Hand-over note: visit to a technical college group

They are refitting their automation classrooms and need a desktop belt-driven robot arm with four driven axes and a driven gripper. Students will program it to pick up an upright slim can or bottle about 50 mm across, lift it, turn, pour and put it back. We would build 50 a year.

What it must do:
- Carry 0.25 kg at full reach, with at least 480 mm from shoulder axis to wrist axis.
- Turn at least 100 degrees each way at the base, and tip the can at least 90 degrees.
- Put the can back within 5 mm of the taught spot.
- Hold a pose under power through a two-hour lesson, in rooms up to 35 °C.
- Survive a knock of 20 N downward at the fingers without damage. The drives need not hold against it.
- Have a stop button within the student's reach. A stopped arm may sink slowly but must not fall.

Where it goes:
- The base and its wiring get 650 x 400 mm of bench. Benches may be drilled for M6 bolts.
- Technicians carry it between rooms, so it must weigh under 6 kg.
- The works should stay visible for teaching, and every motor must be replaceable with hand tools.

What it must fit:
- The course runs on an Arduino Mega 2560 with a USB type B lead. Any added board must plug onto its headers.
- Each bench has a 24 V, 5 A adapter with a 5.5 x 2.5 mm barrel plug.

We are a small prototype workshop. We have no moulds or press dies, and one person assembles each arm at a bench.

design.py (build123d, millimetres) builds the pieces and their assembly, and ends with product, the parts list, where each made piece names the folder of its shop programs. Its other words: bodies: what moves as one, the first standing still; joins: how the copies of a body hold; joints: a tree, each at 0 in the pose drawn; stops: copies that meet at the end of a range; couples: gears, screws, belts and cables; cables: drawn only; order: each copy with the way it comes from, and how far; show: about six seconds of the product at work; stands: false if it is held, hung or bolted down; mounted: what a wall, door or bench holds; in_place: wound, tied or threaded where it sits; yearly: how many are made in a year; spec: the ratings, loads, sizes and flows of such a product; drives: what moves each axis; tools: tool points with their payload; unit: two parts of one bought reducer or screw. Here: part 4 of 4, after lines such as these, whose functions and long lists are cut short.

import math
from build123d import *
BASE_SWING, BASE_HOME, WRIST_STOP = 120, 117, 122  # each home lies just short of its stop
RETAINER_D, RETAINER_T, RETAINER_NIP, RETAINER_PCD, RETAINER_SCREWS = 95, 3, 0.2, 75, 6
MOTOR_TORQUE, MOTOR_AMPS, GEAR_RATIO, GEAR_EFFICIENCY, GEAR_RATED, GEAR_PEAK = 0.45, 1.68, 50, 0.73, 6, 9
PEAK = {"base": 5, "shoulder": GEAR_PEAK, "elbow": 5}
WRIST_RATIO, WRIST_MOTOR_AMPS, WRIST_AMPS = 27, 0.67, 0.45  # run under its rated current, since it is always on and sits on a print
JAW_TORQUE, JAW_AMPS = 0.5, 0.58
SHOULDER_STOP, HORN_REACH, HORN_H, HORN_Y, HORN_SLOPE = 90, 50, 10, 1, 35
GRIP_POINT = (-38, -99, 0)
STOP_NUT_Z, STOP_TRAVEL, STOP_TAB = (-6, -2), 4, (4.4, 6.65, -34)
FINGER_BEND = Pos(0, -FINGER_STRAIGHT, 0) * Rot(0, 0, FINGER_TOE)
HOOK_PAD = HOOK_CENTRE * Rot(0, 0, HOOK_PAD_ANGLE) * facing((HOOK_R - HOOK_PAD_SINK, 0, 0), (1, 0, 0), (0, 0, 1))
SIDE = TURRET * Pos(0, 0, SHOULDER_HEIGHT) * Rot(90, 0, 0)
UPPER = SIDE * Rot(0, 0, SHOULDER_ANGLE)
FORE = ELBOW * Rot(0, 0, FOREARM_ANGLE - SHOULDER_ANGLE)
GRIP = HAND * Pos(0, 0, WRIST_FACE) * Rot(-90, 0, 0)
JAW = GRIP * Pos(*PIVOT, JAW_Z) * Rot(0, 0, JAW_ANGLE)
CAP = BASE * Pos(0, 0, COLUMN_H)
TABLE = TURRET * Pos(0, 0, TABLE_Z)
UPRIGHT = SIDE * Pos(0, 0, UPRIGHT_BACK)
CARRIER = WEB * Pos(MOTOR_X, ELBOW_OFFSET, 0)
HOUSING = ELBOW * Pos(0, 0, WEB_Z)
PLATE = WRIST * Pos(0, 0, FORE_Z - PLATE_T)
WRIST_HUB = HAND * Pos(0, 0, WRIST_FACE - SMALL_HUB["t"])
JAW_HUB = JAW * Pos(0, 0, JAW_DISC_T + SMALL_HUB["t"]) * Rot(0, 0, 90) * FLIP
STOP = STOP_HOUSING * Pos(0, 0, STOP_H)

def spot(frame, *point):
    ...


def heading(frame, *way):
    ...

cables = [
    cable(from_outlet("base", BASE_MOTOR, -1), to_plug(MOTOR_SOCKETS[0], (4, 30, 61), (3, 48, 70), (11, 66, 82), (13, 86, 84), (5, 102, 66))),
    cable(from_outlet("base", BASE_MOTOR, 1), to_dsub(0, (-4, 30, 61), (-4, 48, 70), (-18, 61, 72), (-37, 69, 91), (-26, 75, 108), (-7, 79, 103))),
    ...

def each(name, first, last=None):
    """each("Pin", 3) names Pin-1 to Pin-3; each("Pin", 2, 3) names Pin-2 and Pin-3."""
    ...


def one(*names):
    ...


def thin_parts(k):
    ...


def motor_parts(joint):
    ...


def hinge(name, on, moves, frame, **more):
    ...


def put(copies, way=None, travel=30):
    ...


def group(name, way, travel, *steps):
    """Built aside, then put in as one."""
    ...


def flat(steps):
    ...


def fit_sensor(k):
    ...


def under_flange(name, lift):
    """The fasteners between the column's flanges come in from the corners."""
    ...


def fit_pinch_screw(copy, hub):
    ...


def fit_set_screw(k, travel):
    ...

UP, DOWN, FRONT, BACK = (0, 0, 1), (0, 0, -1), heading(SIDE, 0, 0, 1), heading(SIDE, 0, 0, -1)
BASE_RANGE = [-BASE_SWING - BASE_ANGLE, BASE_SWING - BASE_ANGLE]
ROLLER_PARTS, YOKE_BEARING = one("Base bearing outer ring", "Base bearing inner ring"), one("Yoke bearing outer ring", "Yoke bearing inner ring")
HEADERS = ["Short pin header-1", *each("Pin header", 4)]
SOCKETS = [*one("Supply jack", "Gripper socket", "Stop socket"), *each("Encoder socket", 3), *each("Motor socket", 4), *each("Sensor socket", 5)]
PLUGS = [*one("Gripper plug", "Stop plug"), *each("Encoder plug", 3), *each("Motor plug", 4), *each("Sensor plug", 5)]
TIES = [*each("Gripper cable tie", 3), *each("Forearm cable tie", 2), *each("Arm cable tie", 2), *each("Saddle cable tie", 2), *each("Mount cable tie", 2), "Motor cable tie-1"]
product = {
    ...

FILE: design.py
    "joins": [
        *[[insert, piece, "press"] for name, count, piece in (
            ("Carrier insert", 2, "Motor carrier-1"), ("Block insert", 1, "Tension block-1"), ("Housing insert", 2, "Elbow housing-1"), ("Disc insert", 6, "Forearm disc-1"), ("Gripper insert", 2, "Fixed jaw-1"))
          for insert in each(name, count)],  # knurled and melted in
        *[[magnet, piece, "glue"] for magnet, piece in zip(each("Homing magnet", 5), one("Turntable", "Upper arm bar", "Forearm disc", "Fixed jaw", "Moving jaw"))],
        ["Wrist hub-1", "Wrist output shaft-1", "clamp"], ["Gripper hub-1", "Gripper shaft-1", "clamp"],
        *[[pin, piece, "press"] for name, pieces in (
            ("Turntable pin", one("Base spool", "Turntable", "Upright")), ("Yoke pin", one("Motor carrier", "Pulley yoke")), ("Housing pin", one("Elbow housing", "Upper arm bar")),
            ("Cheek pin", one("Elbow housing", "Elbow cheek")), ("Axle pin", one("Elbow axle", "Forearm bar")))
          for pin in each(name, 2) for piece in pieces],
        ["Base bearing inner ring-1", "Base spool-1", "glue"], ["Yoke bearing inner ring-1", "Drive pulley-1", "glue"],  # retaining compound, cured before they meet a print
        *[[ring, "Arm root-1", "glue"] for ring in each("Shoulder bearing inner ring", 2)],
        *[[ring, "Upright-1", "glue"] for ring in each("Shoulder bearing outer ring", 2)],  # epoxy
        ["Yoke bearing outer ring-1", "Pulley yoke-1", "glue"], ["Elbow bearing outer ring-1", "Elbow housing-1", "glue"], ["Elbow bearing outer ring-2", "Elbow cheek-1", "glue"],
        ["Jaw pad-1", "Fixed jaw-1", "glue"], ["Hook pad-1", "Fixed jaw-1", "glue"], ["Tie mount-1", "Upper arm bar-1", "glue"], ["Tension seat-1", "Motor carrier-1", "glue"],
        ["Tie mount-2", "Forearm bar-1", "glue"], ["Mount cable tie-2", "Tie mount-2", "tie"],
        ["Mount cable tie-1", "Tie mount-1", "tie"], ["Motor cable tie-1", "Gripper motor-1", "tie"], ["Saddle cable tie-1", "Upright-1", "tie"], ["Saddle cable tie-2", "Cable post-1", "tie"],
        *[[part, "Driver shield-1", "solder"] for part in HEADERS + SOCKETS],
        *[[plug, plug.replace("plug", "socket"), "press"] for plug in PLUGS],  # plugged, and held by their ribs or thumb screws
        ["Supply plug-1", "Supply jack-1", "press"], ["USB plug shell-1", "Controller USB socket-1", "press"],  # plugged, and held by the sockets' springs
    ],
    "joints": [  # the controller keeps the hand off the board, the column and the motors
        hinge("base", "base", "turret", TABLE, range=BASE_RANGE),
        hinge("shoulder", "turret", "upper arm", UPRIGHT, range=[-43, SHOULDER_STOP]),
        hinge("elbow", "upper arm", "forearm", HOUSING, range=[-45, 101]),  # folded, it stays clear of the harness and the shoulder motor; it homes just past straight
        hinge("wrist", "forearm", "hand", PLATE, range=[-90, WRIST_STOP]),
        hinge("jaw", "hand", "jaw", JAW, range=[0, 135]),
        hinge("drive pulley", "upper arm", "drive pulley", CARRIER),
        hinge("base rotor", "base", "base rotor", CAP),
        hinge("shoulder rotor", "turret", "shoulder rotor", SIDE),
        hinge("elbow rotor", "upper arm", "elbow rotor", CARRIER),
        hinge("wrist rotor", "forearm", "wrist rotor", PLATE),
        {"name": "stop button", "type": "slide", "on": "base", "moves": "stop head", "at": STOP.position, "axis": DOWN, "range": [0, STOP_TRAVEL]},  # it latches, and a twist frees it
    ],
    "stops": [
        *[{"joint": "base", "at": end, "between": one("Turntable", "Base stop screw, nylon patch")} for end in BASE_RANGE],
        {"joint": "shoulder", "at": SHOULDER_STOP, "between": one("Motor carrier", "Upright")},
        {"joint": "wrist", "at": WRIST_STOP, "between": one("Wrist hub", "Wrist plate")},
    ],
    "couples": [
        {"follows": "drive pulley", "drive": "elbow", "between": ["Drive pulley-1", "Pulley-1"], "belt": "Timing belt-1"},
        *[{"follows": f"{name.lower()} rotor", "drive": joint, "ratio": ratio, "between": one(f"{name} rotor", f"{name} output shaft"), "unit": True}
          for name, joint, ratio in (("Base", "base", GEAR_RATIO), ("Shoulder", "shoulder", GEAR_RATIO), ("Elbow", "drive pulley", GEAR_RATIO), ("Wrist", "wrist", WRIST_RATIO))],
    ],
    "drives": [  # no holding brakes: stopped or without power, the shorted windings let the arm down at about 3 degrees a second
        {"joint": "base", "by": one("Base stator", "Base rotor"), "rated": 3, "peak": PEAK["base"], "speed": 60},
        {"joint": "shoulder", "by": one("Shoulder stator", "Shoulder rotor"), "rated": GEAR_RATED, "peak": PEAK["shoulder"], "speed": 40},
        {"joint": "elbow", "by": one("Elbow stator", "Elbow rotor"), "rated": 3, "peak": PEAK["elbow"], "speed": 60},
        {"joint": "wrist", "by": one("Wrist stator", "Wrist rotor"), "rated": 0.6, "peak": 0.8, "speed": 120},
        {"joint": "jaw", "by": one("Gripper gearbox", "Gripper shaft"), "rated": JAW_TORQUE, "peak": JAW_TORQUE, "speed": 90},
    ],
    "tools": [{"on": "Fixed jaw-1", "at": spot(GRIP, *GRIP_POINT), "payload_kg": 0.25}],
    "cables": cables,
    "stands": False,
    "mounted": each("Batten", 2),  # bolted to the bench through board and battens, against the stretched arm
    "order": flat([
        group("stand", UP, 30,
              put("Baseboard-1"), put(each("Batten", 2), DOWN, 15), put(each("Batten screw", 4), UP), put("Column-1", UP),
              under_flange("Foot screw", 30), put(each("Foot washer", 4), DOWN, 12), put(each("Foot nut", 4), DOWN, 12)),
        group("head", UP, 120,
              put("Cap-1"), fit_sensor(1), put(motor_parts("Base"), DOWN), put(each("Base motor screw, nylon patch", 4), UP, 12),
              group("turret", UP, 30,
                    put("Turntable-1"), put("Homing magnet-1", DOWN, 5), put(each("Turntable nut", 2), UP, 8),
                    group("upright", UP, 20, put("Upright-1"), put(each("Upright nut", 2), FRONT, 15), fit_sensor(2)),
                    group("spool", DOWN, 15, put("Base spool-1"), fit_set_screw(1, 40)), put(each("Turntable pin", 2), DOWN, 20),
                    put(each("Turntable screw, nylon patch", 2) + each("Upright screw, nylon patch", 2), DOWN, 32),
                    group("base bearing", DOWN, 15, put("Bearing retainer-1"), put("Base stop screw, nylon patch-1", UP, 10), put(ROLLER_PARTS, DOWN, 10))),
              put(each("Outer ring screw, nylon patch", RETAINER_SCREWS), DOWN, 20)),  # then the set screw is tightened through the gap under the turntable
        put(each("Cap bolt", 4), UP, 18), under_flange("Cap nut", -15),
        put(motor_parts("Shoulder"), FRONT), put(each("Shoulder motor screw, nylon patch", 4), BACK),
        group("root", BACK, 25, put("Arm root-1"), fit_set_screw(2, 10), put(thin_parts(1), FRONT, 22), put(thin_parts(2), FRONT, 15)),  # it slides in by hand, and is locked through the upright's side
        group("upper arm", BACK, 130,
              put("Upper arm bar-1"), put("Homing magnet-2", FRONT, 5), group("block", FRONT, 10, put("Tension block-1"), put("Block insert-1", BACK, 8)),
              put("Tower screw-1", BACK, 14), put("Block screw-1", FRONT, 14), put("Block nut-1", BACK, 12),
              put("Tension screw-1", heading(UPPER, 1, 0, 0), 40), put("Tension nut-1", heading(UPPER, -1, 0, 0), 25),
              group("elbow drive", FRONT, 30,
                    put("Motor carrier-1"), put(each("Carrier insert", 2) + each("Yoke pin", 2), BACK, 10), put("Tension seat-1", heading(UPPER, 1, 0, 0), 5),
                    put(motor_parts("Elbow"), FRONT), put(each("Elbow motor screw, nylon patch", 4), BACK, 18),
                    group("drive pulley", BACK, 22, put("Drive pulley-1"), fit_set_screw(3, 10), put(YOKE_BEARING, BACK, 8))),
              put(each("Carrier washer", 2), FRONT, 5), put(each("Carrier screw", 2), FRONT, 18), put(each("Carrier nut", 2), BACK, 12), put("Tie mount-1", FRONT, 10),
              group("housing", FRONT, 15,
                    put("Elbow housing-1"), put(each("Housing insert", 2) + each("Housing pin", 2) + each("Cheek pin", 2), BACK, 10),
                    put("Elbow shim-1", BACK, 12), put("Wave washer-1", BACK, 12), put(one("Elbow bearing outer ring", "Elbow bearing inner ring"), BACK, 10), fit_sensor(3)),
              put(each("Housing screw", 2), FRONT, 18), put(each("Housing nut", 2), BACK, 12)),
        put(each("Upper bar screw", 2), BACK, 14),
        put(one("Thrust bearing cage", "Thrust bearing washer"), FRONT, 10),
        group("forearm", FRONT, 130,
              put("Forearm bar-1"), put("Elbow axle-1", BACK, 10), put(each("Forearm screw, nylon patch", 2), FRONT, 14), put(each("Axle pin", 2), BACK, 12), put("Axle spacer-1", BACK, 71),
              group("disc", BACK, 81, put("Forearm disc-1"), put(each("Disc insert", 6), FRONT, 8), put("Homing magnet-3", BACK, 5)),
              put(each("Forearm screw, nylon patch", 3, 4), FRONT, 14), put("Cable bridge-1", FRONT, 15), put(each("Bridge screw", 2), BACK), put(each("Bridge nut", 2), FRONT, 8),
              group("wrist", BACK, 20,
                    put("Wrist plate-1"), put(one("Wrist gearhead", "Wrist stator", "Wrist rotor", "Wrist output shaft"), BACK, 20), put(each("Wrist motor screw, nylon patch", 4), FRONT, 10), fit_sensor(4)),
              put(each("Wrist plate screw", 2), BACK, 16), put(each("Wrist plate nut", 2), FRONT, 12), put("Tie mount-2", BACK, 10)),
        put("Axle spacer-2", BACK, 56), put("Axle key-1", heading(FORE, -1, 0, 0), 8), put("Pulley-1", BACK, 56), put("Axle spacer-3", BACK),
        {"put": ["Timing belt-1"], "in_place": "wound"},  # an endless belt, laid on with the carrier slid back
        group("cheek", BACK, 56, put("Elbow cheek-1"), put(["Elbow bearing outer ring-2", "Elbow bearing inner ring-2"], FRONT, 46)),
        put(each("Cheek screw", 2), BACK, 52), put("Axle nut-1", BACK, 15),
        put("Pulley yoke-1", BACK, 36), put(each("Yoke screw", 2), BACK, 45),  # once the epoxy has cured, the belt is set to 110 N a run and the carrier is clamped
        group("wrist hub", FRONT, 15, put("Wrist hub-1"), fit_pinch_screw("Small pinch screw, nylon patch-1", WRIST_HUB)),
        group("finger", FRONT, 15, put("Fixed jaw-1"), put(each("Gripper insert", 2), UP, 8), put("Homing magnet-4", BACK, 5), put("Jaw pad-1", heading(GRIP * FINGER_BEND, -1, 0, 0), 20),
              put("Hook pad-1", heading(GRIP * HOOK_PAD, 0, 0, 1), 10)),
        put(each("Tool screw, nylon patch", 2), FRONT, 14),
        group("gripper", UP, 25,
              put("Gripper bar-1"), put(one("Gripper gearbox", "Gripper motor", "Gripper shaft"), UP, 20), put(each("Gripper motor screw, nylon patch", 2), DOWN, 10), fit_sensor(5),
              put("Gripper hub-1", DOWN, 12), fit_pinch_screw("Small pinch screw, nylon patch-2", JAW_HUB),
              group("jaw", DOWN, 15,
                    put("Moving jaw-1"), put("Homing magnet-5", heading(JAW, 0, -1, 0), 5), put("Jaw wedge-1", UP, 15), put("Wedge screw-1", DOWN, 18), put("Wedge nut-1", UP, 8)),
              put(each("Gripper hub screw, nylon patch", 4), DOWN, 12)),
        put(each("Gripper bar screw", 2), UP, 12),
        group("tray", UP, 15, put("Tray-1"), put(each("Standoff screw", 7), DOWN, 10), put(each("Short standoff", 4) + each("Long standoff", 3), UP, 8)),
        put(each("Tray screw", 4), UP, 18),
        put(one("Controller board", "Controller sockets", "Controller USB socket"), UP, 15), put(each("Board screw", 4), UP, 12),
        group("shield", UP, 15, put("Driver shield-1"), put(HEADERS, DOWN, 8), put(SOCKETS, UP, 15)),
        put(each("Board screw", 5, 7), UP, 8), put(PLUGS, UP, 12), put("Supply plug-1", (0, -1, 0), 12), put(one("USB plug", "USB plug shell"), (1, 0, 0), 12),
        group("stop", UP, 15,
              put("Stop housing-1"), put(one("Stop button body", "Stop button head"), UP, 15), put("Stop button nut-1", DOWN, 10), put("Stop button contacts-1", DOWN, 15)),
        put("Cable post-1", UP), put(each("Tray screw", 5, 8), UP, 18),
        put(one("USB ferrite", "Encoder cable coupling"), (0, 1, 0), 60),  # they come on their cables
        {"put": TIES, "in_place": "tied"},
    ]),
    "show": [
        {"move": {"shoulder": -15, "elbow": 3, "wrist": 12}, "seconds": 0.7},
        {"move": {"jaw": 80}, "seconds": 0.9},
        {"move": {"base": 65, "shoulder": 20, "elbow": 20, "wrist": -40}, "seconds": 1.3},
        {"move": {"wrist": 75}, "seconds": 1},
        {"move": {"base": 0, "shoulder": -15, "elbow": 3, "wrist": 12}, "seconds": 1.3},
        {"move": {"jaw": 0}, "seconds": 0.9},
        {"move": {"shoulder": 0, "elbow": 0, "wrist": 0}, "seconds": 0.7},
    ],
    "spec": {
        "grams": 4500,
        "volts": 24, "watts": 60,
        "loads": [{"on": "Fixed jaw-1", "newtons": 20, "way": DOWN, "at": spot(GRIP, 0, GRIP_POINT[1], 0)}],  # a knock at the finger, which the frame bears; the drives are not meant to lift it
    },
}
